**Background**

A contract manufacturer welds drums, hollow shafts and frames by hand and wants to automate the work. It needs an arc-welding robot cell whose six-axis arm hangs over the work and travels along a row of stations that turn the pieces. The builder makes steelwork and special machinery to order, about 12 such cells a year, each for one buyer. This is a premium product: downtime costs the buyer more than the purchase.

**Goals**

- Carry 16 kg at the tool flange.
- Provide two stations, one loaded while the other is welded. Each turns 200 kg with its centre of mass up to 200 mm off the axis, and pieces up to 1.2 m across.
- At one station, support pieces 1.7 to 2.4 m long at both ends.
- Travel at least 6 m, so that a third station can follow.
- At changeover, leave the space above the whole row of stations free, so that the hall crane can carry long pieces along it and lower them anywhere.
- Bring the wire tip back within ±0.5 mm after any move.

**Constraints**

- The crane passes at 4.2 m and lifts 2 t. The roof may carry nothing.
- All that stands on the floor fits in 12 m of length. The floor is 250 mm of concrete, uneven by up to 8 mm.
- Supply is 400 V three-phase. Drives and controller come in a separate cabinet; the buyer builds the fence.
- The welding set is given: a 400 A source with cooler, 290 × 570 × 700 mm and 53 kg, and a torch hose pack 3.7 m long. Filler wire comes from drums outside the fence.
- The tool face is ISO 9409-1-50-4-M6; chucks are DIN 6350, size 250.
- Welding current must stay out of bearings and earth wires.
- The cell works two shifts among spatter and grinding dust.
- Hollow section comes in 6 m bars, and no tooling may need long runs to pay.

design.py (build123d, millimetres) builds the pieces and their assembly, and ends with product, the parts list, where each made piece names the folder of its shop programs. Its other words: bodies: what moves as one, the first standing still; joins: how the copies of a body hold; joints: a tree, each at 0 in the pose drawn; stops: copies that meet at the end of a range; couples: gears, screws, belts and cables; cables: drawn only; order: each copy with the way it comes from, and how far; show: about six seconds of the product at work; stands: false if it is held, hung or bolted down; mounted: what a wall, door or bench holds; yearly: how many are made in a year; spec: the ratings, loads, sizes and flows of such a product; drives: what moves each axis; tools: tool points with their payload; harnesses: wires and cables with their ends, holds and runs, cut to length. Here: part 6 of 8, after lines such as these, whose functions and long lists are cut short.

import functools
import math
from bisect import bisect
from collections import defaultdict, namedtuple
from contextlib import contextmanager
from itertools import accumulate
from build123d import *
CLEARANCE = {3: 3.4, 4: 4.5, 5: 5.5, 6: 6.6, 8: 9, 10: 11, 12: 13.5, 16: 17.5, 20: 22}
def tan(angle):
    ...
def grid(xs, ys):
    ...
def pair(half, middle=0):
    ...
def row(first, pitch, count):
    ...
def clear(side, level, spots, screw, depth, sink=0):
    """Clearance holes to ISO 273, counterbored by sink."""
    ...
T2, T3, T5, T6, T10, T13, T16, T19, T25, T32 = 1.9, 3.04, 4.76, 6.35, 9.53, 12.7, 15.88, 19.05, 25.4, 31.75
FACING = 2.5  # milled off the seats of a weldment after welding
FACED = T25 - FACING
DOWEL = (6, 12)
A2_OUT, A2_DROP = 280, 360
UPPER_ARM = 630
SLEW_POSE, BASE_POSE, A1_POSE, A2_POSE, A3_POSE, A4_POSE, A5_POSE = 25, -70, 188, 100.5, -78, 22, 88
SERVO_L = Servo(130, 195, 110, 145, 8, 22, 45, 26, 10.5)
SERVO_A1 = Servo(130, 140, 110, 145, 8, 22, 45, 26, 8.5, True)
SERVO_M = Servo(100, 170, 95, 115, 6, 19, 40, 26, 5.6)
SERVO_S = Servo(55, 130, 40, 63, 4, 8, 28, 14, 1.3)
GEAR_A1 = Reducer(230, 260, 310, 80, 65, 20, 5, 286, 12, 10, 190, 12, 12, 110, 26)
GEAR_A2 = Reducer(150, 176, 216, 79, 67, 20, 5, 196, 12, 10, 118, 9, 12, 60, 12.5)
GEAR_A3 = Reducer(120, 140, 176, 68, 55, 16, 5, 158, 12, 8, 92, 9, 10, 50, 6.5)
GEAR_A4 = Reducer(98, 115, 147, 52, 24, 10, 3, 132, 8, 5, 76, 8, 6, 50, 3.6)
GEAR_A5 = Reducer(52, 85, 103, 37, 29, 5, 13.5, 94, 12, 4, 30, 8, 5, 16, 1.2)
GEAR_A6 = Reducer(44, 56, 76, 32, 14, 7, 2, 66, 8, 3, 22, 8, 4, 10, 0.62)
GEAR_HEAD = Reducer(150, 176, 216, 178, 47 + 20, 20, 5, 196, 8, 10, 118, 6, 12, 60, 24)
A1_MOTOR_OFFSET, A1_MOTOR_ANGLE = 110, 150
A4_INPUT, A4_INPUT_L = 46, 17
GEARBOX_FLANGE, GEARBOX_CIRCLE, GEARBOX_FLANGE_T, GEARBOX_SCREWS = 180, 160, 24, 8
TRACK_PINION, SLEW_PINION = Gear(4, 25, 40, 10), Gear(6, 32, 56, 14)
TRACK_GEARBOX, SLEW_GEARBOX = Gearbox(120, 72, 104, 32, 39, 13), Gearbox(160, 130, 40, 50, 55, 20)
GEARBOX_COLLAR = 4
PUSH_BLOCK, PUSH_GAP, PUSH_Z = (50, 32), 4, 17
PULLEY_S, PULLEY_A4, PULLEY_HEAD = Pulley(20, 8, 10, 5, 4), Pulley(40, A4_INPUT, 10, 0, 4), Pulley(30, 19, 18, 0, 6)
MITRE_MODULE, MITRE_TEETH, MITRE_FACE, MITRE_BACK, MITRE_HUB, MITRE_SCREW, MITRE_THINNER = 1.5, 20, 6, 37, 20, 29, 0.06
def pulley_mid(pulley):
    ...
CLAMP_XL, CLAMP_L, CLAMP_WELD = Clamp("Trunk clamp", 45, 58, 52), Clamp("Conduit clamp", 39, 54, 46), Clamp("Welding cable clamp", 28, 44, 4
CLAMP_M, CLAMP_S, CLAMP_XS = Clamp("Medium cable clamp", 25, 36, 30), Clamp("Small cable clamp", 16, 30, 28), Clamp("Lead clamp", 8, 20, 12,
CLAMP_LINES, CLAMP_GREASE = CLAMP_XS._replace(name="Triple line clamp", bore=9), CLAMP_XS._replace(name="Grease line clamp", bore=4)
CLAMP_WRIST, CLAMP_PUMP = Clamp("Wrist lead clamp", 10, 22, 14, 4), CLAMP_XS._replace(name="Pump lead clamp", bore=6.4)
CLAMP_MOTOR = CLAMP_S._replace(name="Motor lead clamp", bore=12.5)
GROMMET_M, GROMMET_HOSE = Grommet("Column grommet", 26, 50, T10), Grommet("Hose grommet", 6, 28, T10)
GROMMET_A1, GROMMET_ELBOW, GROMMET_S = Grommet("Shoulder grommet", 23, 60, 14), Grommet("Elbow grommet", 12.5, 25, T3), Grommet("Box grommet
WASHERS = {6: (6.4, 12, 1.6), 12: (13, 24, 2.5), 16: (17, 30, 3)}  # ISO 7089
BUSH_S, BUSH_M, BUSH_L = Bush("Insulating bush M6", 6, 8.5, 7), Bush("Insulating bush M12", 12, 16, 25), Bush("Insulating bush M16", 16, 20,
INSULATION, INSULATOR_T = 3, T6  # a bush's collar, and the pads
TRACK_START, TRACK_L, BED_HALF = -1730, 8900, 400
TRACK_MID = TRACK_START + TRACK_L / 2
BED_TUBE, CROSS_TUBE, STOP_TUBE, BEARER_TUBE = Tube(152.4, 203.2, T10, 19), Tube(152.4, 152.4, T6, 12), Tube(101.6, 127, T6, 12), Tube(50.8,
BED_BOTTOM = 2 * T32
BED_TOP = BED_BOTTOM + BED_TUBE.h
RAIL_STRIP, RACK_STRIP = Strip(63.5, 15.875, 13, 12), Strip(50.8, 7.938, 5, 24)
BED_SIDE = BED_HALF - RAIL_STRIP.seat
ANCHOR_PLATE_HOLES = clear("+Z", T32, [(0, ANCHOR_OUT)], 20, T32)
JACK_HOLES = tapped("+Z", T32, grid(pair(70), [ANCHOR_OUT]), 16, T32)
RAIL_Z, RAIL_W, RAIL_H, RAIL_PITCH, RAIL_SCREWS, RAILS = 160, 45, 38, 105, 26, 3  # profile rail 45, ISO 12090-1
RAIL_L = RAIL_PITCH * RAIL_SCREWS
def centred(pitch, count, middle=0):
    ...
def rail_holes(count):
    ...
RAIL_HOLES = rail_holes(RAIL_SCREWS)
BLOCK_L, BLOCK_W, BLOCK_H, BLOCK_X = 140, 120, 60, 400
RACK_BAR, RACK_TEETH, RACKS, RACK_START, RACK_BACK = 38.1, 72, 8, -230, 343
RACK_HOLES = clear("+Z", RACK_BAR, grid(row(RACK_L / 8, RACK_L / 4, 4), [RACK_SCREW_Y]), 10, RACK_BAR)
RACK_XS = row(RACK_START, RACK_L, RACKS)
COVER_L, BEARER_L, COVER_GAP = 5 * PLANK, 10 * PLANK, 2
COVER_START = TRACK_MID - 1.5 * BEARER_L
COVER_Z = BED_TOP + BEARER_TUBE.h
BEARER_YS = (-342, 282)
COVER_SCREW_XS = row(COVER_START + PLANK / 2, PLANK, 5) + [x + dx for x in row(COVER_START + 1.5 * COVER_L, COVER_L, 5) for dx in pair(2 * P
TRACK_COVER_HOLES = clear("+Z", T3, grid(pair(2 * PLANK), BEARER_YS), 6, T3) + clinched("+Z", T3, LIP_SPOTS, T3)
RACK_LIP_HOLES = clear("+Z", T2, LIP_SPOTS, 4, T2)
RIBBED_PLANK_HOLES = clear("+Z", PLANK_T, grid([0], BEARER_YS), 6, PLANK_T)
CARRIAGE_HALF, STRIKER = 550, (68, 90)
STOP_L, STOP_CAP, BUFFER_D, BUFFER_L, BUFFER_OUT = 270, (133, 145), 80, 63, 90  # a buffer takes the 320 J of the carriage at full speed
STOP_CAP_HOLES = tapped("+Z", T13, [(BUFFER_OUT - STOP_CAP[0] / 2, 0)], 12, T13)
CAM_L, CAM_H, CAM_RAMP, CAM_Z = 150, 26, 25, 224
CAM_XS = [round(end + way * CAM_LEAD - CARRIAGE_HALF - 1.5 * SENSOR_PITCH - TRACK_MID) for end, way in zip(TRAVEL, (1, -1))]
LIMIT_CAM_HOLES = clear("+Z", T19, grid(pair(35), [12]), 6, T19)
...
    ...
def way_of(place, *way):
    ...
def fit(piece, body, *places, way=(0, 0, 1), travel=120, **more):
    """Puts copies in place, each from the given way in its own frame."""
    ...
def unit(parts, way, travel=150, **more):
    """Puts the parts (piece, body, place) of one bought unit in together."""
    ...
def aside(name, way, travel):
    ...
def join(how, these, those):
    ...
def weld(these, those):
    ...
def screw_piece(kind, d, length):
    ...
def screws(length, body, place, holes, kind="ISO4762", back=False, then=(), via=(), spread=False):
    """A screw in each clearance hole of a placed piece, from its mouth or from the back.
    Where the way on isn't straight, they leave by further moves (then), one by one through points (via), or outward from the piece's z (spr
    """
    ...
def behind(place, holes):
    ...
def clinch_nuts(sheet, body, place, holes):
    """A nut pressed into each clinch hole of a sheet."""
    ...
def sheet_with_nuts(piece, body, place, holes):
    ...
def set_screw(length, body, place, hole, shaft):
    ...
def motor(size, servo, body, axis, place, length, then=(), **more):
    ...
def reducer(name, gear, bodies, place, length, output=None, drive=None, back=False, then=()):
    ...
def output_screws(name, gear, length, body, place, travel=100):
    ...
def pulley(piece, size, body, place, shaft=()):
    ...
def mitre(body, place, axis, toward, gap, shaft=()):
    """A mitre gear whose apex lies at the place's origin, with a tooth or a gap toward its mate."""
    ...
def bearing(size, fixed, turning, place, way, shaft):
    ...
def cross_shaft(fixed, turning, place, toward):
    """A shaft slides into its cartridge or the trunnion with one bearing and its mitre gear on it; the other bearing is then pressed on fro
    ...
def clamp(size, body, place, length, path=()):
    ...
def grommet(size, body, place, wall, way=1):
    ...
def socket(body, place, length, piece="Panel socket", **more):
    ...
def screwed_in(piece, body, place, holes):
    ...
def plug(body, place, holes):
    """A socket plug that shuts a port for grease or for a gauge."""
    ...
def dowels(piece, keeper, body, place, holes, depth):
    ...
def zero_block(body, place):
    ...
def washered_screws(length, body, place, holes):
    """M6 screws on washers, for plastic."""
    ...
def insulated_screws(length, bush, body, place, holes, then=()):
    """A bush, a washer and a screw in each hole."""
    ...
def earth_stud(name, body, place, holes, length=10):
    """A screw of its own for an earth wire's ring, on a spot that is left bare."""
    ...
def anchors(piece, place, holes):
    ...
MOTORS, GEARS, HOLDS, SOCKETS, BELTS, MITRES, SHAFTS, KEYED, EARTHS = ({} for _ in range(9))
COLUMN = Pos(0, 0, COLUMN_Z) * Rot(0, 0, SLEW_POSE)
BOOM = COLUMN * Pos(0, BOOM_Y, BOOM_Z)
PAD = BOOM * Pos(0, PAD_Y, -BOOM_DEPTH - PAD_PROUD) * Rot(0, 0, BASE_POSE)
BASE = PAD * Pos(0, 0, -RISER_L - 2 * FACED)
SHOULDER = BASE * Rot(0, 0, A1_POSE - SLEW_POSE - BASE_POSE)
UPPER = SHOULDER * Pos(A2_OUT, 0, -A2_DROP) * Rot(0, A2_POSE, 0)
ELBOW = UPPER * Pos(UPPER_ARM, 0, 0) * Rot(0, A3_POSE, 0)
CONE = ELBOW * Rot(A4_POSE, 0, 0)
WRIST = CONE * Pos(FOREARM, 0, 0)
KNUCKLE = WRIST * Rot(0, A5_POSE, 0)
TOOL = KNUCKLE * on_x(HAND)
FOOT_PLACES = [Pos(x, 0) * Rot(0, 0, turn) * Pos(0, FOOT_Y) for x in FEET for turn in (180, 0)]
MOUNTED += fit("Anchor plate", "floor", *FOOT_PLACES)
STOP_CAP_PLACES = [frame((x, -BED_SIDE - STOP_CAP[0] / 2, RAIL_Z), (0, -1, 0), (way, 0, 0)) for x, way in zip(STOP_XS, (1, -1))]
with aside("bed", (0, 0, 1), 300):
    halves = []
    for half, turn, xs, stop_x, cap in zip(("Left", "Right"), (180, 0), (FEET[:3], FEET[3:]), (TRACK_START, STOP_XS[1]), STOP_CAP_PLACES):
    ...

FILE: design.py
for place in FOOT_PLACES:
    anchors("Floor anchor", place * Pos(0, 0, T32), ANCHOR_PLATE_HOLES)
fit(screw_piece("ISO4026", 16, 30), "floor", *[p * Pos(h.at) * Pos(0, 0, 30) for p in FOOT_PLACES for h in JACK_HOLES], travel=40)
for turn in (0, 180):
    side = Rot(0, 0, turn) * on_y(-BED_HALF, 0, RAIL_Z)
    for k, x in enumerate(centred(RAIL_L, RAILS, TRACK_MID)):
        fit("Rail", "floor", Pos(x, 0) * side)
        screws(45, "floor", Pos(x, 0) * side, RAIL_HOLES)
        if not k:
            fit("Guide block", "carriage", *[Pos(at, 0) * side for at in pair(BLOCK_X)], path=[(x + RAIL_L / 2 + BLOCK_X + BLOCK_L, 0, 0), (0, 0, 300)])
BUFFERS = fit("Buffer", "floor", *[cap * Pos(STOP_CAP_HOLES[0].at) for cap in STOP_CAP_PLACES], travel=20)
earth_stud("bed", "floor", on_x(TRACK_START + TRACK_L, 0, BED_BOTTOM), BED_END_HOLES)
for x in CAM_XS:
    fit("Limit cam", "floor", place := Pos(TRACK_MID + x, 0) * Rot(0, 0, 180) * on_y(-BED_SIDE, 0, CAM_Z))
    screws(30, "floor", place, LIMIT_CAM_HOLES, "ISO7380")
for x in RACK_XS:
    fit("Rack", "floor", place := Pos(x, RACK_BACK, BED_TOP + RACK_STRIP.seat))
    screws(50, "floor", place, RACK_HOLES, "ISO4017")
for k, (x, y) in enumerate(grid(row(TRACK_MID - BEARER_L, BEARER_L, 3), BEARER_YS)):
    with aside(f"bearer {k + 1}", (0, 0, 1), 120):
        bearer = fit("Cover bearer", "floor", Pos(x, y, BED_TOP + BEARER_TUBE.h / 2))
        weld(fit("Bearer sleeve", "floor", *[Pos(at, y, BED_TOP) for at in COVER_SCREW_XS if abs(at - x) < BEARER_L / 2]), bearer)
TRACK_COVER_XS = row(COVER_START + 1.5 * COVER_L, COVER_L, 5)
fit("Ribbed plank", "floor", *[Pos(x, 0, COVER_Z) for x in COVER_SCREW_XS[:5]])
for k, x in enumerate(TRACK_COVER_XS, 1):
    with aside(f"track cover {k}", (0, 0, 1), 120):
        sheet_with_nuts("Track cover", "floor", Pos(x, 0, COVER_Z), TRACK_COVER_HOLES)
for holes, xs in ((RIBBED_PLANK_HOLES, COVER_SCREW_XS[:5]), (TRACK_COVER_HOLES, TRACK_COVER_XS)):
    screws(65, "floor", Pos(0, 0, COVER_Z), [h._replace(at=(x + h.at[0], *h.at[1:])) for x in xs for h in holes])
for x in row(TROUGH_START, TROUGH_L / 2, 2 * len(TROUGH_XS) + 1):
    MOUNTED += fit("Trough stand", "floor", Pos(x, TROUGH_Y))
    anchors("Small floor anchor", Pos(x, TROUGH_Y), TROUGH_STAND_HOLES)
BOOSTERS = [Pos(spot) for spot in BOOSTER_SPOTS]
for place in BOOSTERS:
    MOUNTED += fit("Wire booster", "floor", place)
    anchors("Chain anchor", place, BOOSTER_HOLES)
for piece, x in zip(("Chain tray", "Chain trough", "Chain trough"), TROUGH_XS):
    fit(piece, "floor", place := Pos(x, TROUGH_Y, TROUGH_Z))
    screws(10, "floor", place, CHAIN_TRAY_HOLES, "ISO10642")
join("snap", fit("Port edging", "floor", Pos(TROUGH_XS[1] + TROUGH_PORT_X, TROUGH_Y, TROUGH_Z)), ["Chain trough-1"])
for way, holes in TROUGH_WALL_HOLES.items():
    fit("Glide bar", "floor", on_y(TROUGH_Y + way * (TROUGH_W - T16) / 2 + T16 / 2, GLIDE_START, TROUGH_Z + T3), way=(0, 1, 0))
    for x in TROUGH_XS[1:]:
        screws(16, "floor", Pos(x, TROUGH_Y, TROUGH_Z), [h for h in holes if 0 < x + h.at[0] - GLIDE_START < GLIDE_L], "ISO7380")

# ---------------------------------------------------------------- carriage
CHEEKS = [Rot(0, 0, turn) * on_y(-CHEEK_Y, 0, CHEEK_BOTTOM) for turn in (0, 180)]
TRACK_GEARBOX_AT = Pos(*TRACK_DRIVE, DECK_TOP) * Rot(0, 0, -90)


def push_block(body, place, plate):
    """The block behind a gearbox whose mesh lies toward the place's x."""
    place = place * Rot(0, 0, 180) * on_x(GEARBOX_FLANGE / 2 + PUSH_GAP)
    weld(fit("Push block", body, place, way=(0, 1, 0)), plate)
    return place * Pos(0, PUSH_Z)


def push_screw(name, body, place, length=45, then=()):
    STEPS.append([])
    fit(screw_piece("ISO4017", 10, length), body, place * Pos(0, 0, length - PUSH_GAP))
    fit("Jam nut", body, place * Pos(0, 0, T19), way=(0, 0, -1), travel=length)
    steps = STEPS.pop()
    STEPS[-1] += [{"group": name, "steps": steps}, {"put": ["@" + name], "path": [way_of(place, 0, 0, T19 + 2 * PUSH_GAP), *then]}]


def gearbox(name, box, body, place, **more):
    top = place * Pos(0, 0, box.height) * OVER
    parts = unit([(f"{name} gearbox case", body, place), (f"{name} gearbox output", f"{name.lower()} pinion", place), (f"{name} gearbox input", f"{name.lower()} rotor", top)], (0, 0, 1), 200, **more)
    screws(45, body, place, GEARBOX_HOLES, then=more.get("path", [(0, 0, 200)]))
    GEARS[name.lower()] = parts
    return top


def keyed_pinion(name, box, gear, place):
    body, place = f"{name.lower()} pinion", place * Pos(0, 0, -box.neck_l - GEARBOX_COLLAR) * OVER
    fit(f"{name} pinion", body, place, travel=60)
    fit(f"{name} pinion keeper", body, place * Pos(0, 0, gear.width), travel=20)
    fit(screw_piece("ISO4017", 12, 25), body, place * Pos(0, 0, gear.width + END_WASHER_T), travel=30)


fit("Block shim", "carriage", *[Rot(0, 0, turn) * on_y(-BED_HALF - BLOCK_H, x, RAIL_Z) for turn, x in grid((0, 180), pair(BLOCK_X))], travel=30)
with aside("carriage", (0, 0, 1), 400):
    deck = fit("Carriage deck", "carriage", Pos(0, 0, DECK_Z))
    weld(fit("Deck apron", "carriage", Pos(0, 0, DECK_TOP)), deck)
    pusher = push_block("carriage", TRACK_GEARBOX_AT, deck)
    cheeks = weld(fit("Carriage cheek", "carriage", *CHEEKS, way=(0, -1, 0)), deck)
    weld(fit("Deck rib", "carriage", *[on_x(x - T19 / 2, 0, DECK_Z - DECK_RIB_H) for x in pair(DECK_RIB_X)], way=(0, -1, 0), travel=320), deck + cheeks)
    for cheek, way in zip(cheeks, (-1, 1)):
        weld(fit("Cheek rib", "carriage", *[on_x(x, way * (CHEEK_Y + T25 + CHEEK_RIB_W / 2), CHEEK_BOTTOM) for x in CHEEK_RIB_XS], way=(way, 0, 0)), [cheek])
    STRIKERS = weld(fit("Striker", "carriage", *[Pos(0, -BED_SIDE - BUFFER_OUT, RAIL_Z) * Rot(0, 0, turn) * on_x(CARRIAGE_HALF) for turn in (180, 0)]), cheeks[:1])
    shells = [weld(fit("Drum shell", "carriage", Pos(0, 0, DECK_TOP) * Rot(0, 0, DRUM_PORT_ANGLE + turn)), deck)[0] for turn in (0, 180)]
    weld(fit("Seat ring", "carriage", Pos(0, 0, DECK_TOP + DRUM_H)), shells)
    for k, spot in enumerate(GREASE_CROSS_SPOTS):
        HOLDS[f"cross {k + 1}"] = clamp(CLAMP_LINES, "carriage", Pos(*spot, DECK_Z) * OVER, 18)
    for name, y, size in zip(("front", "rear"), pair(GREASE_Y), (CLAMP_GREASE, CLAMP_XS)):
        for k, x in enumerate(GREASE_CLAMP_XS):
            HOLDS[f"{name} {k + 1}"] = clamp(size, "carriage", Pos(x, y, DECK_Z) * Rot(0, 0, 90) * OVER, 18)
    for name, hole in zip(("deck", "strap"), DECK_EARTHS):
        earth_stud(name, "carriage", Pos(0, 0, DECK_Z), [hole])
    top = gearbox("Track", TRACK_GEARBOX, "carriage", TRACK_GEARBOX_AT)
    keyed_pinion("Track", TRACK_GEARBOX, TRACK_PINION, TRACK_GEARBOX_AT)
    push_screw("track push screw", "carriage", pusher, then=[(0, 0, 200)])
    motor("Large", SERVO_L, "carriage", "track", top, 25)
    fit("Pinion guard", "carriage", GUARD := Pos(*TRACK_DRIVE, DECK_Z), way=(0, 0, -1), travel=150)
    washered_screws(20, "carriage", GUARD, PINION_GUARD_HOLES)
for place in CHEEKS:
    screws(35, "carriage", place, CARRIAGE_CHEEK_HOLES)
# The lips go on once the pinion is down beside the rack; the first slides in under the deck
for k, x in enumerate(TRACK_COVER_XS):
    way_out = [*[(COVER_L, 0, 0)] * (k == 0), (0, 0, 300)]
    fit("Rack lip", "floor", place := Pos(x, 0, COVER_Z + T3), path=[(0, 0, 5), *way_out])
    screws(8, "floor", place, RACK_LIP_HOLES, "ISO7380", then=way_out)
place = LUBRICATOR_PLACE = Pos(-CARRIAGE_HALF, LUBRICATOR_Y, DECK_TOP)
fit("Lubricator", "carriage", place)
screws(16, "carriage", place, LUBRICATOR_HOLES)
fit("Lubricator cartridge", "carriage", place, way=(0, 1, 0), travel=30)
LIMIT_SWITCH = frame((-CARRIAGE_HALF, CHEEK_Y + T25 / 2, LIMIT_SWITCH_Z), (0, -1, 0), (-1, 0, 0))
fit("Limit switch", "carriage", LIMIT_SWITCH, path=[(-420, 0, 0), (0, 0, 600)])
screws(16, "carriage", LIMIT_SWITCH, LIMIT_SWITCH_HOLES)
with aside("chain bracket", (0, 0, 1), 120):
    bracket = fit("Chain bracket", "carriage", place := Pos(*CHAIN_BRACKET_AT, APRON_TOP) * Rot(0, 0, 90))
    nooks = [place * frame((x, CHAIN_BRACKET_SECTION[1][0] + T6, CHAIN_BRACKET_H - T6), (0, 1, 0), (-1, 0, 0)) for x in pair(CHAIN_GUSSET_X, T6 / 2)]
    weld(fit("Chain gusset", "carriage", *nooks, way=(1, 1, 0)), bracket)
screws(16, "carriage", place, CHAIN_BRACKET_HOLES)
CHAIN_ENDS = [Pos(CHAIN_FIXED_X, TROUGH_Y, CHAIN_LOW_Z), Pos(CHAIN_END_X, TROUGH_Y, CHAIN_END_Z)]
unit([("Energy chain lower run", "floor", CHAIN_ENDS[0]), ("Energy chain upper run", "carriage", CHAIN_ENDS[1])], (-1, 0, 0), 6000)
for body, place, length in zip(("floor", "carriage"), CHAIN_ENDS, (16, 10)):
    screws(length, body, place, CHAIN_HOLES, "ISO7380")
fit("Lock nut", "floor", *behind(Pos(TROUGH_XS[1], TROUGH_Y, TROUGH_Z), TROUGH_CHAIN_HOLES), path=[(0, 0, -20), (0, 300, 0)])
JUNCTION = frame((*JUNCTION_AT, APRON_TOP + JUNCTION_BOX[1] / 2), (-1, 0, 0), (0, 1, 0))
BOARD_PLACE = JUNCTION * Pos(*BOARD_AT, T2 + BOARD_STANDOFF)
MAINS = JUNCTION * frame((MAINS_AT[0], JUNCTION_BOX[1] / 2, MAINS_AT[1]), (-1, 0, 0), (0, 1, 0))
with aside("junction box", (0, 0, 1), 200):
    junction_box = fit("Junction box", "carriage", JUNCTION)
    corners = [JUNCTION * Rot(0, 0, 90 * k) * Pos(T2 - JUNCTION_BOX[k % 2] / 2, T2 - JUNCTION_BOX[1 - k % 2] / 2) for k in range(4)]
    weld(fit("Box corner", "carriage", *corners, travel=200), junction_box)
    clinch_nuts(junction_box, "carriage", JUNCTION, JUNCTION_BOX_HOLES + lid_nuts(JUNCTION_BOX))
    for name, spot in zip(("X1", "X2"), JUNCTION_IN_SPOTS):
        SOCKETS[name] = socket("carriage", JUNCTION * frame((JUNCTION_BOX[0] / 2, *spot), (0, 1, 0), (1, 0, 0)), 8)
    for name, spot in zip(("X7", "X8"), JUNCTION_TRACK_SPOTS):
        place = JUNCTION * frame((-JUNCTION_BOX[0] / 2, *spot), (0, 1, 0), (-1, 0, 0))
        SOCKETS[name] = (*fit("Round socket", "carriage", place, travel=40), place)
        screws(8, "carriage", place, ROUND_SOCKET_HOLES)
    for name, spot in zip(("X3", "X4"), JUNCTION_OUT_SPOTS):
        SOCKETS[name] = socket("carriage", JUNCTION * Pos(spot) * OVER, 8)
    for name, spot in JUNCTION_GROMMETS.items():
        HOLDS[name] = grommet(GROMMET_S, "carriage", JUNCTION * Pos(spot), junction_box, -1)
    earth_stud("box", "carriage", JUNCTION, BOX_EARTH)
    fit("Lock nut", "carriage", *behind(JUNCTION, BOX_EARTH), path=[way_of(JUNCTION, 20, 0, 0), way_of(JUNCTION, 0, 0, 200)])
    unit([("Mains inlet", "carriage", MAINS), ("Mains connector", "carriage", MAINS * MAINS_AXIS.location)], (0, 0, 1))
    screws(8, "carriage", MAINS, MAINS_HOLES)
    fit("Standoff", "carriage", *[BOARD_PLACE * Pos(*spot, -BOARD_STANDOFF) for spot in BOARD_SPOTS], travel=200)
    screws(6, "carriage", JUNCTION, JUNCTION_BOARD_HOLES)
    fit("Switch board", "carriage", BOARD_PLACE, travel=200)
    screws(6, "carriage", BOARD_PLACE, clear("+Z", BOARD_T, BOARD_SPOTS, 3, BOARD_T))
screws(12, "carriage", JUNCTION, JUNCTION_FOOT_HOLES)

for k, spot in enumerate(PUMP_CLAMP_SPOTS):
    HOLDS[f"pump {k + 1}"] = clamp(CLAMP_PUMP, "carriage", Pos(*spot, DECK_TOP), 18)
for k, spot in enumerate(DECK_CLAMPS_S):
    HOLDS[f"deck {k + 1}"] = clamp(CLAMP_S, "carriage", Pos(*spot, APRON_TOP) * Rot(0, 0, 90), 40)
unit([("Slewing inner ring", "carriage", Pos(0, 0, RING_Z)), ("Slewing outer ring", "column", Pos(0, 0, RING_Z) * Rot(0, 0, SLEW_POSE))], (0, 0, 1))
screws(70, "carriage", Pos(0, 0, RING_Z), RING_INNER_HOLES)
screwed_in("Grease nipple", "column", Pos(0, 0, RING_Z) * Rot(0, 0, SLEW_POSE), RING_NIPPLE_HOLES)

# ---------------------------------------------------------------- column and boom
COLUMN_BACK = COLUMN * Pos(0, COLUMN_HEEL, 0) * Rot(COLUMN_LEAN, 0, 0) * Rot(0, 0, 180) * on_y(T10, 0, T10 * tan(COLUMN_LEAN))
SLEW_GEARBOX_AT = COLUMN * Pos(SLEW_DRIVE) * Rot(0, 0, SLEW_DRIVE_TURN)
TRUNK_SEAT = COLUMN * Rot(0, 0, 180) * on_y(CLAMP_XL.height / 2 + T10, 0, UPPER_RIB_Z + T10)
THROUGH_HATCH = [way_of(COLUMN, 0, 0, 330), way_of(COLUMN, -SLEW_DRIVE[0], 100, 0), way_of(COLUMN, 0, 700, 0)]
with aside("column", (0, 0, 1), 400):
    foot = fit("Column foot", "column", COLUMN * Pos(0, 0, -T32))
    pusher = push_block("column", COLUMN * Pos(SLEW_DRIVE) * Rot(0, 0, SLEW_DRIVE_ANGLE), foot)
    front = weld(fit("Column front", "column", COLUMN * on_y(COLUMN_FRONT + T10), way=(0, 1, 0)), foot)
    ribs = [weld(fit(piece, "column", COLUMN * Pos(0, 0, z), way=(0, 1, 0)), front)[0]
            for piece, z in (("Lower column rib", LOWER_RIB_Z), ("Upper column rib", UPPER_RIB_Z), ("Column top", COLUMN_H - T10))]
    weld(fit("Trunk bracket", "column", TRUNK_SEAT, travel=200), ribs[1:2])
    sides = fit("Left column side", "column", COLUMN * on_x(-COLUMN_HALF), way=(0, 0, -1)) + fit("Right column side", "column", COLUMN * on_x(COLUMN_HALF - T10))
    weld(sides, foot + front + ribs)
    earth_stud("column", "column", COLUMN * on_x(-COLUMN_HALF), COLUMN_EARTH, 8)
    weld(fit("Column back", "column", COLUMN_BACK), foot + sides)
    for place in (COLUMN * on_y(COLUMN_FRONT, x, STRIP_Z) for x in STRIP_XS):
        dowels("Boom dowel", weld(fit("Boom strip", "column", place), front), "column", place, BOOM_STRIP_DOWEL, 22)
    HOLDS["front"] = grommet(GROMMET_HOSE, "column", COLUMN * on_y(COLUMN_FRONT + T10, *FRONT_GROMMET_AT), front)
    HOLDS["back clamp"] = clamp(CLAMP_WELD, "column", COLUMN_BACK * Pos(*BACK_CLAMP_AT, T10), 50)
    for k, spot in enumerate(LEAD_CLAMP_SPOTS):
        HOLDS[f"lead {k + 1}"] = clamp(CLAMP_XS, "column", COLUMN_BACK * Pos(*spot, T10) * Rot(0, 0, 90), 18)
    HOLDS["lead 3"] = clamp(CLAMP_XS, "column", COLUMN * on_x(COLUMN_HALF, *SIDE_CLAMP_AT), 18)
    top = gearbox("Slew", SLEW_GEARBOX, "column", SLEW_GEARBOX_AT, path=THROUGH_HATCH)
    keyed_pinion("Slew", SLEW_GEARBOX, SLEW_PINION, SLEW_GEARBOX_AT)
    push_screw("slew push screw", "column", pusher, then=THROUGH_HATCH)
    motor("Large", SERVO_L, "column", "slew", top, 25, THROUGH_HATCH, path=[way_of(COLUMN, 0, 0, 120), *THROUGH_HATCH[1:]])
screws(60, "column", COLUMN * Pos(0, 0, -T32), [h for h in COLUMN_FOOT_HOLES if h.d == CLEARANCE[16]])
screwed_in("Grease nipple", "column", COLUMN * Pos(0, 0, -T32), FOOT_NIPPLE_HOLES)
zero_block("column", COLUMN * Rot(0, 0, SLEW_ZERO_ANGLE) * Pos(FOOT_BLOCK_R, 0))
fit("Drum cover", "carriage", place := Pos(0, 0, DECK_TOP) * Rot(0, 0, DRUM_PORT_ANGLE + 180), way=(1, 0, 0))
screws(12, "carriage", place, DRUM_COVER_HOLES, "ISO7380")
BOOM_RIB = BOOM * on_y(BOOM_RIB_Y, 0, -BOOM_DEPTH / 2)
LEAD_HANGER = BOOM * on_x(-CLAMP_M.height / 2 - T10, PAD_Y)
UNFACED = Pos(0, 0, -FACING)
with aside("boom", way_of(COLUMN, 0, -1, 0), 200):
    root = fit("Boom root plate", "column", BOOM * on_y(T32))
    sides = weld(fit("Boom side", "column", BOOM * on_x(-COLUMN_HALF), BOOM * on_x(COLUMN_HALF - T10), way=(-1, 0, 0)), root)
    soffit = weld(fit("Boom soffit", "column", BOOM * Pos(0, PAD_Y, -BOOM_DEPTH), way=(0, 0, -1)), sides)
    pad = weld(fit("Arm pad", "column", PAD * UNFACED, way=(0, 0, -1)), soffit)
    weld(fit("Boom brace", "column", BOOM * Pos(0, -BOOM_KNEE, -BOOM_DEPTH) * Rot(-BRACE_SLOPE, 0, 0), way=(0, 0, -1)), sides + soffit)
    rib = weld(fit("Boom rib", "column", BOOM_RIB, way=(0, 1, 0), travel=220), soffit + sides)
    webs = weld(fit("Pad web", "column", *[BOOM * on_x(x) for x in pair(PAD_WEB_X + T10 / 2, -T10 / 2)], way=(0, 1, 0), travel=220), pad + soffit + rib)
    weld(fit("Boom chin", "column", BOOM * Pos(0, -BOOM_L, BOOM_CHIN[1] - BOOM_DEPTH) * Rot(-CHIN_SLOPE, 0, 0) * Pos(0, T10), way=(0, 0, -1)), sides)
    top = weld(fit("Boom top", "column", BOOM * Pos(0, 0, -T10)), sides + root + rib + webs)
    weld(fit("Lead hanger", "column", LEAD_HANGER, way=(0, 1, 0)), top)
    weld(fit("Boom tip", "column", BOOM * on_y(T10 - BOOM_L)), sides + webs)
    dowels("Base dowel", pad, "column", PAD * UNFACED, PAD_DOWEL_HOLES, 18)
screws(50, "column", BOOM * on_y(T32), BOOM_BOLT_HOLES)
with aside("riser", (0, 0, -1), 150):
    tube = fit("Riser tube", "column", BASE * Pos(0, 0, FACED))
    weld(fit("Riser flange", "column", PAD * Pos(0, 0, -FACED)), tube)
    dowels("Base dowel", weld(fit("Riser foot", "column", BASE * UNFACED, way=(0, 0, -1)), tube), "column", BASE * UNFACED, FOOT_DOWEL_HOLES, 18)
screws(45, "column", PAD * Pos(0, 0, -FACED), RISER_FLANGE_HOLES, back=True, spread=True)

# ---------------------------------------------------------------- arm
A1_GEAR = SHOULDER * Pos(0, 0, A1_FACE) * Rot(0, 0, A1_MOTOR_ANGLE)
A1_MOTOR = A1_GEAR * Pos(A1_MOTOR_OFFSET, 0, A1_MOTOR_Z)
A2_GEAR = SHOULDER * frame((A2_OUT, SHOULDER_HUB.floor, -A2_DROP), (0, 0, -1), (0, 1, 0))
UPPER_CASTING = UPPER * Rot(-90, 0, 0)
A3_GEAR = ELBOW * frame((0, ELBOW_HUB.floor, 0), (1, 0, 0), (0, 1, 0))
A4_MOTOR = ELBOW * on_x(TOWER_LAND - T5, 0, A4_MOTOR_Z)
LEAD_BRIDGE = WRIST * frame((FORK_BACK, 0, 0), (0, 0, 1), (-1, 0, 0))
HOSE_HOLDER = SHOULDER * on_y(BARREL_END, *A2_AT)
ELBOW_LID = ELBOW * on_y(ELBOW_END)
WRIST_SIDES = {"A5": WRIST, "A6": WRIST * OVER}  # the two belt drives are alike, half a turn apart
OUTWARD = Rot(-90, 0, 0)
with aside("arm", (0, 0, -1), 150):
    fit("Shoulder", "shoulder", SHOULDER)
    plug("shoulder", SHOULDER, BARREL_PLUG)
    for seat in ZERO_SEATS:
        zero_block("shoulder", SHOULDER * seat.location)
    GEARS["A1"] = reducer("A1", GEAR_A1, ("shoulder", "column", "A1 rotor"), A1_GEAR, 35, BASE * Pos(0, 0, A1_FACE), A1_GEAR * Pos(A1_MOTOR_OFFSET, 0))
    motor("A1", SERVO_A1, "shoulder", "A1", A1_MOTOR, 25)
    fit("Arm base", "column", BASE)
    screws(40, "column", BASE, BASE_GEAR_HOLES)
    GEARS["A2"] = reducer("A2", GEAR_A2, ("shoulder", "upper arm", "A2 rotor"), A2_GEAR, 40, UPPER_CASTING * Pos(0, 0, SHOULDER_HUB.floor))
    motor("Large", SERVO_L, "shoulder", "A2", A2_GEAR * Pos(0, 0, -GEAR_A2.length), 25)
    with aside("upper arm", way_of(UPPER_CASTING, 0, 0, 1), 120):
        fit("Upper arm", "upper arm", UPPER_CASTING)
        for name, hub in (("Shoulder", SHOULDER_HUB), ("Elbow", ELBOW_HUB)):
            fit(f"{name} wiper", "upper arm", place := UPPER_CASTING * Pos(hub.x, 0, hub.lip), in_place="wound")
            screws(8, "upper arm", place, wiper_holes(hub), "ISO7380")
    output_screws("A2", GEAR_A2, 50, "upper arm", UPPER_CASTING * Pos(0, 0, SHOULDER_HUB.floor + SHOULDER_HUB.floor_t))
    plug("upper arm", UPPER_CASTING, HUB_PLUG)
    with aside("elbow", way_of(ELBOW, 0, -1, 0), 120):
        fit("Elbow", "elbow", ELBOW)
        plug("elbow", ELBOW, TOWER_PLUG)
        GEARS["A3"] = reducer("A3", GEAR_A3, ("elbow", "upper arm", "A3 rotor"), A3_GEAR, 30, UPPER_CASTING * Pos(UPPER_ARM, 0, ELBOW_HUB.floor))
        motor("Medium", SERVO_M, "elbow", "A3", A3_GEAR * Pos(0, 0, -GEAR_A3.length), 20)
        with aside("A4 reducer", way_of(ELBOW, 1, 0, 0), 100):
            GEARS["A4"] = unit([("A4 reducer case", "elbow", ELBOW * on_x(A4_FACE)), ("A4 reducer output", "forearm", CONE * on_x(A4_FACE)), ("A4 reducer input", "A4 input", ELBOW * on_x(A4_FACE))], (0, 0, 1))
            driven, = fit("A4 pulley", "A4 input", place := ELBOW * on_x(A4_BELT_X - pulley_mid(PULLEY_A4)), way=(0, 0, -1))
            set_screw(6, "A4 input", place, *pulley_hole(PULLEY_A4), A4_INPUT)
        screws(20, "elbow", ELBOW * on_x(A4_FACE), case_holes(GEAR_A4))
        with aside("A4 motor", way_of(ELBOW, -1, 0, 0), 60):
            fit("A4 motor plate", "elbow", A4_MOTOR)
            motor("Small", SERVO_S, "elbow", "A4", A4_MOTOR, 10)
            driver = pulley("Small pulley", PULLEY_S, "A4 rotor", ELBOW * on_x(A4_BELT_X - pulley_mid(PULLEY_S), 0, A4_MOTOR_Z))
        BELTS["A4"] = (driver, driven, *fit("A4 belt", "elbow", ELBOW * frame((A4_BELT_X, 0, 0), (0, 0, 1), (1, 0, 0)), in_place="threaded"))
        screws(14, "elbow", A4_MOTOR, A4_SLIDE_HOLES)
        WIRE_CLAMP = clamp(CLAMP_M, "elbow", ELBOW * on_y(WIRE_CLAMP_Y, *WIRE_CLAMP_AT) * Rot(0, 0, -90), 40)
        fit("Tower lid", "elbow", place := ELBOW * Pos(TOWER_MID + 2, 0, TOWER_TOP), travel=30)
        screws(10, "elbow", place, TOWER_LID_HOLES, "ISO7380")
        dowels("Dowel", fit("Forearm", "forearm", CONE * on_x(0)), "forearm", CONE * on_x(0), FOREARM_DOWEL_HOLES, DOWEL[1] / 2)
        output_screws("A4", GEAR_A4, 25, "forearm", CONE * on_x(A4_FACE + CONE_FLOOR), 320)
    output_screws("A3", GEAR_A3, 40, "upper arm", UPPER_CASTING * Pos(UPPER_ARM, 0, ELBOW_HUB.floor + ELBOW_HUB.floor_t))
    for name, hub, holes in (("Shoulder", SHOULDER_HUB, SHOULDER_CAP_HOLES), ("Elbow", ELBOW_HUB, ELBOW_CAP_HOLES)):
        fit(f"{name} cap", "upper arm", place := UPPER_CASTING * Pos(hub.x, 0, hub.face))
        screws(12, "upper arm", place, holes, "ISO7380")
    with aside("wrist", way_of(WRIST, 1, 0, 0), 200):
        fork = fit("Wrist fork", "forearm", WRIST)
        join("press", fit("Sealing cap", "forearm", WRIST * on_x(GEAR_ROOM[1]), travel=160), fork)
        with aside("lead bridge", way_of(LEAD_BRIDGE, 0, 0, 1), 30):
            sheet_with_nuts("Lead bridge", "forearm", LEAD_BRIDGE, LEAD_BRIDGE_HOLES)
        screws(10, "forearm", LEAD_BRIDGE, BRIDGE_FOOT_HOLES)
        for axis, side in WRIST_SIDES.items():
            apex, place = side * Pos(MITRE_X, 0, WRIST_MOTOR_Z), side * on_x(FORK_BACK, 0, WRIST_MOTOR_Z)
            with aside(f"{axis} motor", way_of(side, -1, 0, 0), 60):
                motor("Small", SERVO_S, "forearm", axis, place, 0)
                MITRES[axis] = [mitre(f"{axis} rotor", apex, (-1, 0, 0), (0, 1, 0), False)]
            screws(12, "forearm", place, servo_holes(SERVO_S))
        fit("Hand housing", "hand", KNUCKLE * on_x(0), travel=140)
        GEARS["A5"] = reducer("A5", GEAR_A5, ("forearm", "hand", "A5 input"), WRIST * on_y(HAND_SEAT), 16, KNUCKLE * on_y(HAND_SEAT), back=True)
        screws(12, "hand", KNUCKLE * on_x(0), HAND_GEAR_HOLES)
        with aside("trunnion", way_of(WRIST, 0, -1, 0), 90):
            trunnion = fit("Trunnion", "hand", KNUCKLE * on_y(0))
            middle = cross_shaft("hand", "A6 middle shaft", KNUCKLE * on_y(0), (1, 0, 0))
        screws(12, "hand", KNUCKLE * on_y(0), TRUNNION_HOLES)
        bearing("6805", "forearm", "hand", WRIST * on_y(BEARING_6805[2] - FORK_SIDE), 1, trunnion)
        fit("Support cap", "forearm", WRIST * on_y(0))
        screws(16, "forearm", WRIST * on_y(0), SUPPORT_CAP_HOLES)
        # The wave generator of A6 comes loose with its reducer. It stands on the anvil while its bearings are pressed on; the reducer is slid over it last.
        place = KNUCKLE * on_x(A6_FACE)
        with aside("A6 input", way_of(KNUCKLE, 1, 0, 0), 90):
            generator = fit("A6 reducer input", "A6 input", place * Rot(0, 0, 180))
            bearing("688", "hand", "A6 input", KNUCKLE * on_x(A6_BACK - BEARING_688[2]), -1, generator)
            fit("Input bush", "hand", KNUCKLE * on_x(0), way=(0, 0, -1), travel=50)
            bearing("688", "hand", "A6 input", KNUCKLE * on_x(MITRE_BACK), -1, generator)
            MITRES["hand"] = (middle, mitre("A6 input", KNUCKLE, (1, 0, 0), (0, -1, 0), False, generator))
        GEARS["A6"] = unit([("A6 reducer case", "hand", place), ("A6 reducer output", "flange", place)], (0, 0, 1), 90) + generator
        screws(14, "hand", place, case_holes(GEAR_A6))
        flange = fit("Tool flange", "flange", TOOL)
        join("press", fit("Dowel", "flange", TOOL * Pos(*DOWEL_AT, -8), travel=20), flange)
        screws(12, "flange", TOOL, TOOL_GEAR_HOLES)
    screws(20, "forearm", CONE * on_x(CONE_END), clear("+Z", FORK_FLANGE, WRIST_SPOTS, 5, FORK_FLANGE), spread=True)
    for (axis, side), far in zip(WRIST_SIDES.items(), ("A5 input", "A6 middle shaft")):
        place = side * Pos(MITRE_X, 0, WRIST_MOTOR_Z) * OUTWARD
        with aside(f"{axis} cartridge", way_of(side, 0, 1, 0), 80):
            fit("Bearing cartridge", "forearm", place)
            MITRES[axis].append(cross_shaft("forearm", f"{axis} cross shaft", place, (-1, 0, 0)))
        screws(12, "forearm", place, BEARING_CARTRIDGE_HOLES)
        driver = pulley("Small pulley", PULLEY_S, f"{axis} cross shaft", SHAFTS[f"{axis} cross shaft"] * Pos(0, 0, PULLEY_Y), KEYED[f"{axis} cross shaft"])
        driven = pulley("Small pulley", PULLEY_S, far, SHAFTS.get(far, side * OUTWARD) * Pos(0, 0, PULLEY_Y), KEYED.get(far, GEARS["A5"][2:]))
        cover = side * Pos(0, FORK_SIDE, 0) * OUTWARD
        fit("Idler plate", "forearm", place := cover * Rot(0, 0, WRIST_BELT_ANGLE), travel=40)
        idler = SHAFTS[f"{axis} idler"] = place * Pos(*IDLER_AT, T5)
        unit([("Idler stud", "forearm", idler), ("Idler wheel", f"{axis} idler", idler)], (0, 0, 1), 40)
        BELTS[axis] = (driver, driven, *fit("Wrist belt", "forearm", place * Pos(0, 0, PULLEY_Y - FORK_SIDE + pulley_mid(PULLEY_S)), in_place="threaded"))
        screws(14, "forearm", place, IDLER_SLIDE_HOLES)
        fit("Wrist cover", "forearm", cover)
        screws(35, "forearm", cover, WRIST_COVER_HOLES)
screws(50, "column", BASE, BASE_LUG_HOLES, spread=True)

# ---------------------------------------------------------------- welding equipment
TORCH_ARM = TOOL * on_y(T19 / 2, 0, MOUNT_H)
TORCH_PLACE = TOOL * Pos(TORCH_X, 0, MOUNT_H) * Rot(0, -TORCH_LEAN, 0)
NOZZLE = TORCH_PLACE * Pos(torch_neck_path() @ 1) * Rot(0, -TORCH_BEND, 0)
unit([("Collision mount", "flange", TOOL), ("Collision mount boot", "flange", TOOL)], (0, 0, 1))
screws(40, "flange", TOOL, MOUNT_HOLES)
with aside("torch arm", way_of(TORCH_ARM, 0, 1, 0), 120):
    arm = fit("Torch arm", "flange", TORCH_ARM)
    dowels("Dowel", arm, "flange", TORCH_ARM, TORCH_ARM_DOWEL_HOLES, DOWEL[1] / 2)
    join("press", fit("Diamond pin", "flange", *[TORCH_ARM * frame(h.at, (0, 0, 1), h.out) for h in TORCH_ARM_DIAMOND_HOLES], travel=DOWEL[1]), arm)
screws(25, "flange", TORCH_ARM, TORCH_ARM_HOLES[:2])
unit([("Torch body", "flange", TORCH_PLACE), ("Torch neck", "flange", TORCH_PLACE), ("Gas nozzle", "flange", NOZZLE)], (1, 0, 0))
screws(30, "flange", TORCH_ARM, TORCH_ARM_HOLES[2:])
join("clamp", fit("Cold wire guide", "flange", NOZZLE, way=(0, -1, 0)), ["Torch neck-1"])
SHELF = COLUMN * Pos(-COLUMN_HALF, 0, SHELF_Z)
SHELF_POSTS = [SHELF * frame((-SHELF_TUBE.h / 2, y, 0), (0, 0, -1), (-1, 0, 0)) for y in SHELF_YS]
SHELF_ARMS = [SHELF * frame((-SHELF_TUBE.h, y, -SHELF_TUBE.h / 2), (-1, 0, 0), (0, 0, 1)) for y in SHELF_YS]
SHELF_RAIL = SHELF * Pos(SHELF_TUBE.w / 2 - SHELF_OUT, SHELF_YS[0] - SHELF_TUBE.w / 2, -SHELF_TUBE.h / 2) * Rot(0, 0, 90)
with aside("shelf", way_of(COLUMN, -1, 0, 0), 100):
    rail = fit("Shelf rail", "column", SHELF_RAIL)
    for y, post, arm in zip(SHELF_YS, SHELF_POSTS, SHELF_ARMS):
        arm = weld(fit("Shelf arm", "column", arm, way=(-1, 0, 0)), rail)
        post = weld(fit("Shelf post", "column", post, way=(0, 0, -1)), arm)
        weld(fit("Shelf brace", "column", SHELF * frame((-SHELF_TUBE.h, y, -SHELF_TUBE.h - SHELF_BRACE), (-1, 0, 1), (0, 1, 0)), way=(0, -1, 0)), arm + post)
join("press", fit("Tube plug", "column", SHELF_RAIL * on_x(SHELF_RAIL_L), SHELF_RAIL * on_x(0) * OVER, travel=30), rail)
for place in SHELF_POSTS:
    screws(12, "column", place, SHELF_POST_HOLES, back=True, then=[way_of(place, 0, 0, SHELF_TUBE.h)])
COOLER_PLACE = COLUMN * Pos(*SOURCE_AT, SHELF_Z)
SOURCE_PLACE = COOLER_PLACE * Pos(0, 0, COOLER_H)
BOTH_SIDES = (HERE, Pos(SOURCE[0] - 2, 0))
unit([("Cooler", "column", COOLER_PLACE), *[("Cooler side", "column", COOLER_PLACE * p) for p in BOTH_SIDES]], (0, 0, 1))
for place in SHELF_ARMS:
    screws(16, "column", place, SHELF_ARM_HOLES, back=True, then=[(0, 0, -SHELF_TUBE.h)])
unit([*[(piece, "column", SOURCE_PLACE) for piece in ("Welding source", "Source display", "Source socket panel")], *[("Source side", "column", SOURCE_PLACE * p) for p in BOTH_SIDES]], (0, 0, 1))
screws(16, "column", SOURCE_PLACE, SOURCE_HOLES)
OUTRIGGER_PLATES = [COLUMN * Pos(0, OUTRIGGER_Y, OUTRIGGER_Z) * Rot(0, 0, turn) * on_x(COLUMN_HALF) for turn in (180, 0)]
NEAR_ARM = COLUMN * Pos(-COLUMN_HALF - T10, OUTRIGGER_Y, OUTRIGGER_Z) * Rot(0, 0, 180 + NEAR_OUTRIGGER[1])
FAR_ARM = COLUMN * Pos(COLUMN_HALF + T10, OUTRIGGER_Y, OUTRIGGER_Z) * Rot(0, 0, FAR_OUTRIGGER[1])
FEEDER_PLACE = NEAR_ARM * Pos(FEEDER_OUT, 0, OUTRIGGER_TUBE.h / 2 + FEEDER_POST_L + T6) * Rot(0, 0, -180 - NEAR_OUTRIGGER[1])
WIRE_DRIVE_PLACE = FAR_ARM * Pos(WIRE_DRIVE_OUT, 0, OUTRIGGER_TUBE.h / 2)
with aside("near outrigger", way_of(COLUMN, -1, 0, 0), 100):
    arm = fit("Near outrigger", "column", NEAR_ARM)
    weld(fit("Outrigger plate", "column", OUTRIGGER_PLATES[0], way=(0, 0, -1)), arm)
    post = weld(fit("Feeder post", "column", NEAR_ARM * frame((FEEDER_OUT, 0, OUTRIGGER_TUBE.h / 2), (0, 0, 1), (1, 0, 0)), way=(1, 0, 0)), arm)
    weld(fit("Feeder plate", "column", FEEDER_PLACE * Pos(0, 0, -T6)), post)
with aside("far outrigger", way_of(COLUMN, 1, 0, 0), 100):
    weld(fit("Far outrigger", "column", FAR_ARM), fit("Outrigger plate", "column", OUTRIGGER_PLATES[1], way=(0, 0, -1)))
for place in OUTRIGGER_PLATES:
    screws(20, "column", place, OUTRIGGER_PLATE_HOLES)
unit([(piece, "column", FEEDER_PLACE) for piece in ("Wire feeder", "Feeder window", "Feeder torch socket", "Feeder inlet block")], (0, 0, 1))
screws(16, "column", FEEDER_PLACE * Pos(0, 0, -T6), FEEDER_PLATE_HOLES)
BALANCER = NEAR_ARM * Pos(BALANCER_OUT, 0, -OUTRIGGER_TUBE.h / 2) * OVER
unit([("Hose balancer", "column", BALANCER), ("Balancer hook", "column", BALANCER)], (0, 0, 1), 30)
screws(12, "column", NEAR_ARM, NEAR_OUTRIGGER_HOLES, back=True, then=[(0, 0, OUTRIGGER_TUBE.h), way_of(NEAR_ARM, 200, 0, 0)])
fit("Cold wire drive", "column", WIRE_DRIVE_PLACE, travel=60)
screws(12, "column", FAR_ARM, FAR_OUTRIGGER_HOLES, back=True, then=[(0, 0, -OUTRIGGER_TUBE.h)])
SERVICE = COLUMN * Pos(SERVICE_X, COLUMN_FRONT, SERVICE_Z)

with aside("service unit", way_of(COLUMN, 0, -1, 0), 100):
    sheet_with_nuts("Service box", "column", box := SERVICE * on_x(-40, SERVICE_BOX_Y, SERVICE_BOX[1] / 2), SERVICE_BOX_HOLES + lid_nuts(SERVICE_BOX))
    with aside("service bracket", (0, 0, -1), 120):
        bracket = fit("Service bracket", "column", SERVICE)
        weld(fit("Service gusset", "column", SERVICE * frame((SERVICE_GUSSET_X, -T6, -T6), (0, -1, 0), (1, 0, 0)), way=(1, 1, 0)), bracket)
    screws(8, "column", box, SERVICE_BOX_HOLES[:4], "ISO7380", then=[way_of(box, 0, 0, 200)])
    REGULATOR = box * Pos(SERVICE_VALVE_AT) * Rot(0, 180, 0)
    fit("Air regulator", "column", REGULATOR)
    screws(8, "column", REGULATOR, REGULATOR_HOLES)
    fit("Spray cup", "column", SPRAY_CUP := box * frame((SPRAY_CUP_AT[0], SERVICE_BOX[1] / 2, SPRAY_CUP_AT[1]), (1, 0, 0), (0, 1, 0)))
    screws(16, "column", box, SERVICE_BOX_HOLES[-1:])
    fit("Service lid", "column", place := box * Pos(0, 0, lid_height(SERVICE_BOX)) * OVER, way=(0, 0, -1))
    screws(6, "column", place, lid_holes(SERVICE_BOX), "ISO7380")
screws(16, "column", SERVICE, SERVICE_BRACKET_HOLES)

# ---------------------------------------------------------------- the column's harness is drawn in, and then fixed through the hatches
for name, spot in zip(("X5", "X6"), BOOM_RIB_SOCKETS):
    SOCKETS[name] = socket("column", BOOM_RIB * Pos(*spot, T10), 12, "Closed socket", path=[way_of(BOOM, 0, -110, 0), (0, 0, 250)])
HOLDS["boom"] = clamp(CLAMP_WELD, "column", BOOM * Pos(0, BOOM_CLAMP_Y, -T10) * OVER, 50, [(0, 0, -10), way_of(BOOM, 0, -320, 0), (0, 0, 300)])
HOLDS["notch"] = clamp(CLAMP_WELD, "column", BOOM * on_y(0, *RETURN_CLAMP_AT) * Rot(0, 0, 90), 50, [way_of(BOOM, 150, -20, 0), way_of(BOOM, 0, -560, 200), (0, 0, 300)])
HOLDS["nape"] = clamp(CLAMP_WELD, "column", COLUMN_BACK * Pos(NAPE_CLAMP_AT) * OVER, 50, [way_of(COLUMN_BACK, 0, RIB_HATCH_UP - NAPE_CLAMP_AT[1], -10), way_of(COLUMN_BACK, 0, 0, 300)])
HOLDS["trunk"] = clamp(CLAMP_XL, "column", TRUNK_SEAT * Pos(0, TRUNK_CLAMP_Z, T10), 65, [way_of(COLUMN, 0, 300, 0)])
for name, z, way in (("lower", LOWER_RIB_Z, 1), ("upper", UPPER_RIB_Z, -1)):
    HOLDS[f"{name} rib"] = grommet(GROMMET_M, "column", COLUMN * Pos(*DOWNPIPE_AT, z + T10) * OVER, [f"{name.title()} column rib-1"], way)
HOLDS["deck"] = clamp(CLAMP_XL, "carriage", Pos(*DECK_CLAMP_AT, DECK_TOP) * Rot(0, 0, DECK_CLAMP_TURN), 65,
                      [(-DECK_CLAMP_AT[0], -DECK_CLAMP_AT[1], 0), (0, 0, HATCH_UP), THROUGH_HATCH[-1]])
HOLDS["back"] = grommet(GROMMET_M, "column", COLUMN_BACK * Pos(BACK_GROMMET_AT), ["Column back-1"])

# ---------------------------------------------------------------- the arm's harness is let down through A1, plug by plug; then its clamps and covers go on
HOLDS["hanger"] = clamp(CLAMP_M, "column", LEAD_HANGER * Pos(0, HANGER_CLAMP_Z, T10), 40)
earth_stud("boom", "column", LEAD_HANGER, HANGER_EARTH)
HOLDS["shoulder"] = grommet(GROMMET_A1, "shoulder", SHOULDER * Pos(0, 0, PAN_BOTTOM), ["Shoulder-1"], -1)
HOLDS["conduit"] = clamp(CLAMP_L, "shoulder", SHOULDER * Pos(*SHOULDER_CLAMP_AT, PAN_BOTTOM) * OVER, 55)
fit("Hose holder", "shoulder", HOSE_HOLDER)
screws(20, "shoulder", HOSE_HOLDER, SHOULDER_LID_HOLES)
HOLDS["A2 leads"] = clamp(CLAMP_MOTOR, "shoulder", HOSE_HOLDER * Pos(*A2_CLAMP_AT, T10) * Rot(0, 0, 90), 35)
HOSE_GUIDE, WIRE_GUIDE = (HOSE_HOLDER * Pos(*spot, T10) for spot in (HOSE_GUIDE_AT, WIRE_GUIDE_AT))
for piece, place, holes in (("Torch hose guide", HOSE_GUIDE, HOSE_GUIDE_HOLES), ("Wire conduit guide", WIRE_GUIDE, WIRE_GUIDE_HOLES)):
    fit(piece, "shoulder", place)
    washered_screws(20, "shoulder", place, holes)
earth_stud("upper arm", "upper arm", UPPER_CASTING, ARM_EARTH)
for name, x in zip(("duct top", "duct end"), pair(DUCT_CLAMPS, DUCT_X)):
    HOLDS[name] = clamp(CLAMP_L, "upper arm", UPPER_CASTING * Pos(x, 0, DUCT_SEAT) * Rot(0, 0, -90), 0)
fit("Cable duct", "upper arm", place := UPPER_CASTING * Pos(DUCT_X, 0, DUCT_SEAT))
screws(60, "upper arm", place, CABLE_DUCT_HOLES)
HOLDS["elbow"] = clamp(CLAMP_L, "elbow", ELBOW * Pos(*ELBOW_CLAMP_AT, ELBOW_CLAMP_Z) * OVER, 55)
HOLDS["forearm"] = clamp(CLAMP_WRIST, "forearm", LEAD_BRIDGE * on_y(-BRIDGE_OUT, 0, BRIDGE_CLAMP_Z), 20, [way_of(LEAD_BRIDGE, 0, -60, 0)])
with aside("elbow lid", way_of(ELBOW_LID, 0, 0, 1), 120):
    lid = sheet_with_nuts("Elbow lid", "elbow", ELBOW_LID, ELBOW_LID_HOLES)
screws(12, "elbow", ELBOW_LID, ELBOW_LID_HOLES, "ISO7380")
HOLDS["elbow lid"] = grommet(GROMMET_ELBOW, "elbow", ELBOW_LID * Pos(ELBOW_PORT_X, 0), lid)
HOLDS["A4 leads"] = clamp(CLAMP_WRIST, "elbow", ELBOW_LID * Pos(-ELBOW_PORT_X, 0, T3), 20)

# ---------------------------------------------------------------- positioners
HEADS, BRUSHES = {}, {}


def pedestal(kind, body, foot, thick, place, height):
    """It stands on its foot's top at the place."""
    foot = fit(foot, body, place * Pos(0, 0, -thick))
    web = fit(f"{kind} web", body, place * on_x(-T10 / 2), way=(0, 1, 0))
    flanges = weld(fit(f"{kind} pedestal flange", body, *[place * Rot(0, 0, turn) * on_y(T16 - PEDESTAL / 2) for turn in (0, 180)]), web)
    weld(foot + fit(f"{kind} top plate", body, place * Pos(0, 0, height)), web + flanges)
    return web


def brush(body, place, way, then=()):
    fit("Brush pad", body, place * Pos(0, 0, -INSULATOR_T), way=way)
    fit("Current brush", body, place, way=way)
    insulated_screws(30, BUSH_S, body, place, BRUSH_HOLES, then)
    return place


for k, (x, y, turn) in enumerate(HEAD_STANDS):
    axis, stand = f"head {k + 1}", Pos(x, y) * Rot(0, 0, turn)
    head = HEADS[axis] = stand * frame((-HEAD_L / 2, HEAD_OFFSET, WORK_Z), (0, -1, 0), (-1, 0, 0))
    side = head * frame((HEAD_NEAR, 0, -HEAD_L / 2), (0, 0, -1), (1, 0, 0))
    gear = head * Pos(0, 0, HEAD_FACE)
    MOUNTED += fit("Head floor plate", "floor", place := stand * Pos(-HEAD_PLATE_SHIFT[0], -HEAD_PLATE_SHIFT[1]))
    anchors("Short floor anchor", place, HEAD_ANCHORS)
    with aside(f"{axis} pedestal", (0, 0, 1), 100):
        pedestal("Head", "floor", "Pedestal foot", T19, stand * Pos(0, 0, FOOT_TOP), HEAD_PEDESTAL_H)
    for piece, z in (("Stud", STUD_L + 1), ("Washer M16", FOOT_TOP), ("Stud nut", FOOT_TOP + WASHERS[16][2])):
        fit(piece, "floor", *[stand * Pos(*h.at[:2], z) for h in PEDESTAL_FOOT_HOLES], travel=STUD_L)
    HOLDS[axis] = clamp(CLAMP_M, "floor", stand * on_x(T10 / 2, 0, FOOT_TOP + HEAD_CLAMP_Z) * Rot(0, 0, 180), 40, [way_of(stand, 150, 0, 0), (0, -400, 0)])
    with aside(f"{axis} housing", (0, 0, 1), 100):
        sole = fit("Head sole", "floor", place := head * frame((0, -HEAD_BELOW, 0), (1, 0, 0), (0, 1, 0)))
        front = weld(fit("Head front", "floor", head * Pos(0, 0, -T19), way=(0, 1, 0)), sole)
        hood = weld(fit("Head hood", "floor", head * Pos(0, 0, T6 - HEAD_L), way=(0, 1, 0), travel=300), sole + front)
        weld(fit("Motor plate", "floor", side * Pos(0, BELT_CASE_Y)), front + hood)
        earth_stud(axis, "floor", place, HEAD_EARTH)
        plug("floor", head * Pos(0, 0, -T19), HEAD_PLUG)
    screws(35, "floor", stand * Pos(0, 0, FOOT_TOP + HEAD_PEDESTAL_H), HEAD_TOP_PLATE_HOLES[:2], then=[way_of(stand, -200, 0, 0), (0, -400, 0)])
    screws(35, "floor", stand * Pos(0, 0, FOOT_TOP + HEAD_PEDESTAL_H), HEAD_TOP_PLATE_HOLES[2:], then=[way_of(stand, 200, 0, 0), (0, -400, 0)])
    GEARS[axis] = reducer("Head", GEAR_HEAD, ("floor", f"faceplate {k + 1}", f"{axis} input"), gear, 35, drive=gear * HEAD_INPUT.location, back=True, then=[way_of(head, 0, 0, -250), (0, 0, 400)])
    back = fit("Head back", "floor", place := head * Pos(0, 0, -HEAD_L), way=(0, 0, -1))
    screws(16, "floor", place, HEAD_BACK_HOLES)
    join("press", fit("Sight glass", "floor", place * Pos(SIGHT_GLASS_HOLE[0].at) * OVER), back)
    motor("Medium", SERVO_M, "floor", axis, side * Pos(0, HEAD_MOTOR_Y) * Rot(0, 0, -90), 0, path=[way_of(side, 0, 0, -SERVO_M.reach - 2), (0, 0, 200)])
    fit("Nut bar", "floor", *[side * Pos(at, HEAD_MOTOR_Y, T13) for at in pair(MOTOR_SCREW)], travel=40)
    for way in (1, -1):
        screws(30, "floor", side * Pos(0, HEAD_MOTOR_Y), [h for h in servo_holes(SERVO_M) if way * h.at[0] > 0], then=[way_of(side, way * 60, 0, 0), (0, 0, 250)])
    out = HEAD_BELT_X - pulley_mid(PULLEY_HEAD)
    driver = pulley("Head pulley", PULLEY_HEAD, f"{axis} rotor", MOTORS[axis].place * Pos(0, 0, out - HEAD_NEAR))
    driven = pulley("Head pulley", PULLEY_HEAD, f"{axis} input", gear * HEAD_INPUT.location * Pos(0, 0, out))
    BELTS[axis] = (driver, driven, *fit("Head belt", "floor", side * Pos(0, 0, HEAD_BELT_X - HEAD_NEAR) * Rot(0, 0, 90), in_place="threaded"))
    fit("Belt case", "floor", place := side * Pos(0, BELT_CASE_Y, BELT_CASE[2]) * OVER, way=(0, 0, -1))
    screws(10, "floor", place, BELT_CASE_HOLES, "ISO7380")
    fit("Insulating disc", f"faceplate {k + 1}", gear)
    BRUSHES[axis] = brush("floor", head * Pos(0, BRUSH_Y, INSULATOR_T), (0, 0, 1), [(0, 0, 300)])
    fit("Faceplate hub", f"faceplate {k + 1}", place := gear * Pos(0, 0, HUB_DISC_T))
    insulated_screws(70, BUSH_M, f"faceplate {k + 1}", place, HUB_BUSH_HOLES)
    fit("Faceplate", f"faceplate {k + 1}", place := place * Pos(0, 0, HUB_L))
    screws(35, f"faceplate {k + 1}", place, FACEPLATE_HOLES)
fit("Chuck", "faceplate 1", place := HEADS["head 1"] * Pos(0, 0, FACEPLATE_FACE))
screws(90, "faceplate 1", place, CHUCK_HOLES, then=[(-120, 0, 0), (0, -500, 0)])

TAIL_STAND = Pos(TAIL_X, WORK_Y)
TAIL = on_x(TAIL_FACE_X, WORK_Y, WORK_Z)
TAIL_TOP = TAIL_STAND * Pos(0, 0, WORK_Z - PILLOW_H)
TAIL_FLOOR = TAIL_STAND * Pos(sum(TAIL_TRAVEL) / 2, 0)
TAIL_WEB = TAIL_STAND * Rot(0, 0, 180) * on_x(T10 / 2, 0, SADDLE_TOP)  # its face toward the chain
with aside("tailstock floor plate", (0, 0, 1), 100):
    MOUNTED += (plate := fit("Tail floor plate", "floor", TAIL_FLOOR))
    TAIL_STOPS = weld(fit("Tail stop", "floor", *[TAIL_STAND * Pos(x, 0) * Rot(0, 0, turn) * on_x(TAIL_SADDLE[0] / 2, 0, TAIL_FLOOR_T) for x, turn in zip(TAIL_TRAVEL, (180, 0))], way=(0, 1, 0)), plate)
anchors("Short floor anchor", TAIL_FLOOR, TAIL_ANCHORS)
for y in pair(TAIL_RAIL_Y):
    fit("Tail rail", "floor", place := TAIL_FLOOR * Pos(0, y, TAIL_FLOOR_T))
    screws(40, "floor", place, rail_holes(TAIL_RAIL_SCREWS), then=[(0, 0, 100), (0, -700, 0)])
fit("Guide block", "tailstock", *[TAIL_STAND * Pos(*spot, TAIL_FLOOR_T) for spot in TAIL_BLOCK_SPOTS], path=[(1000, 0, 0), (0, 0, 200)])
fit("Rail clamp", "tailstock", RAIL_CLAMP := TAIL_STAND * Pos(0, TAIL_RAIL_Y, TAIL_FLOOR_T))
with aside("tailstock pedestal", (0, 0, 1), 100):
    web = pedestal("Tail", "tailstock", "Tail saddle", T25, TAIL_STAND * Pos(0, 0, SADDLE_TOP), TAIL_PEDESTAL_H)
    strut = weld(fit("Tail strut", "tailstock", TAIL_STAND * Pos(-T10 / 2, 0, TAIL_STRUT_Z) * Rot(0, 0, 180), way=(1, 0, 0)), web)
    post = weld(fit("Tail post", "tailstock", frame((TAIL_POST_X, WORK_Y, TAIL_SHELF_Z - TAIL_POST_H), (0, 0, 1), (1, 0, 0)), way=(1, 0, 0)), strut)
    weld(fit("Tail shelf", "tailstock", Pos(TAIL_POST_X, WORK_Y, TAIL_SHELF_Z)), post)
    earth_stud("tailstock", "tailstock", TAIL_STAND * on_x(-T10 / 2, 0, SADDLE_TOP), TAIL_EARTH, 8)
for length, holes in ((40, SADDLE_BLOCK_HOLES), (35, SADDLE_CLAMP_HOLES)):
    screws(length, "tailstock", TAIL_STAND * Pos(0, 0, SADDLE_Z), holes)
fit("Air manifold", "tailstock", MANIFOLD := TAIL_WEB * Pos(0, VALVE_Z), path=[(-120, 0, 0), (0, -400, 0)])
screws(16, "tailstock", MANIFOLD, VALVE_HOLES)
fit("Release valve", "tailstock", RELEASE_VALVE := TAIL_STAND * Rot(0, 0, 180) * on_y(-PEDESTAL / 2, 0, SADDLE_TOP) * Pos(RELEASE_AT))
screws(35, "tailstock", RELEASE_VALVE, RELEASE_HOLES)
TAIL_CHAIN_ENDS = [Pos(TAIL_CHAIN_FIXED_X, WORK_Y, CHAIN_H / 2), Pos(TAIL_CHAIN_X, WORK_Y, CHAIN_H / 2 + 2 * TAIL_CHAIN_R)]
MOUNTED += unit([("Tailstock chain lower run", "floor", TAIL_CHAIN_ENDS[0]), ("Tailstock chain upper run", "tailstock", TAIL_CHAIN_ENDS[1])], (0, 0, 1))[:1]
anchors("Chain anchor", TAIL_CHAIN_ENDS[0], CHAIN_HOLES)
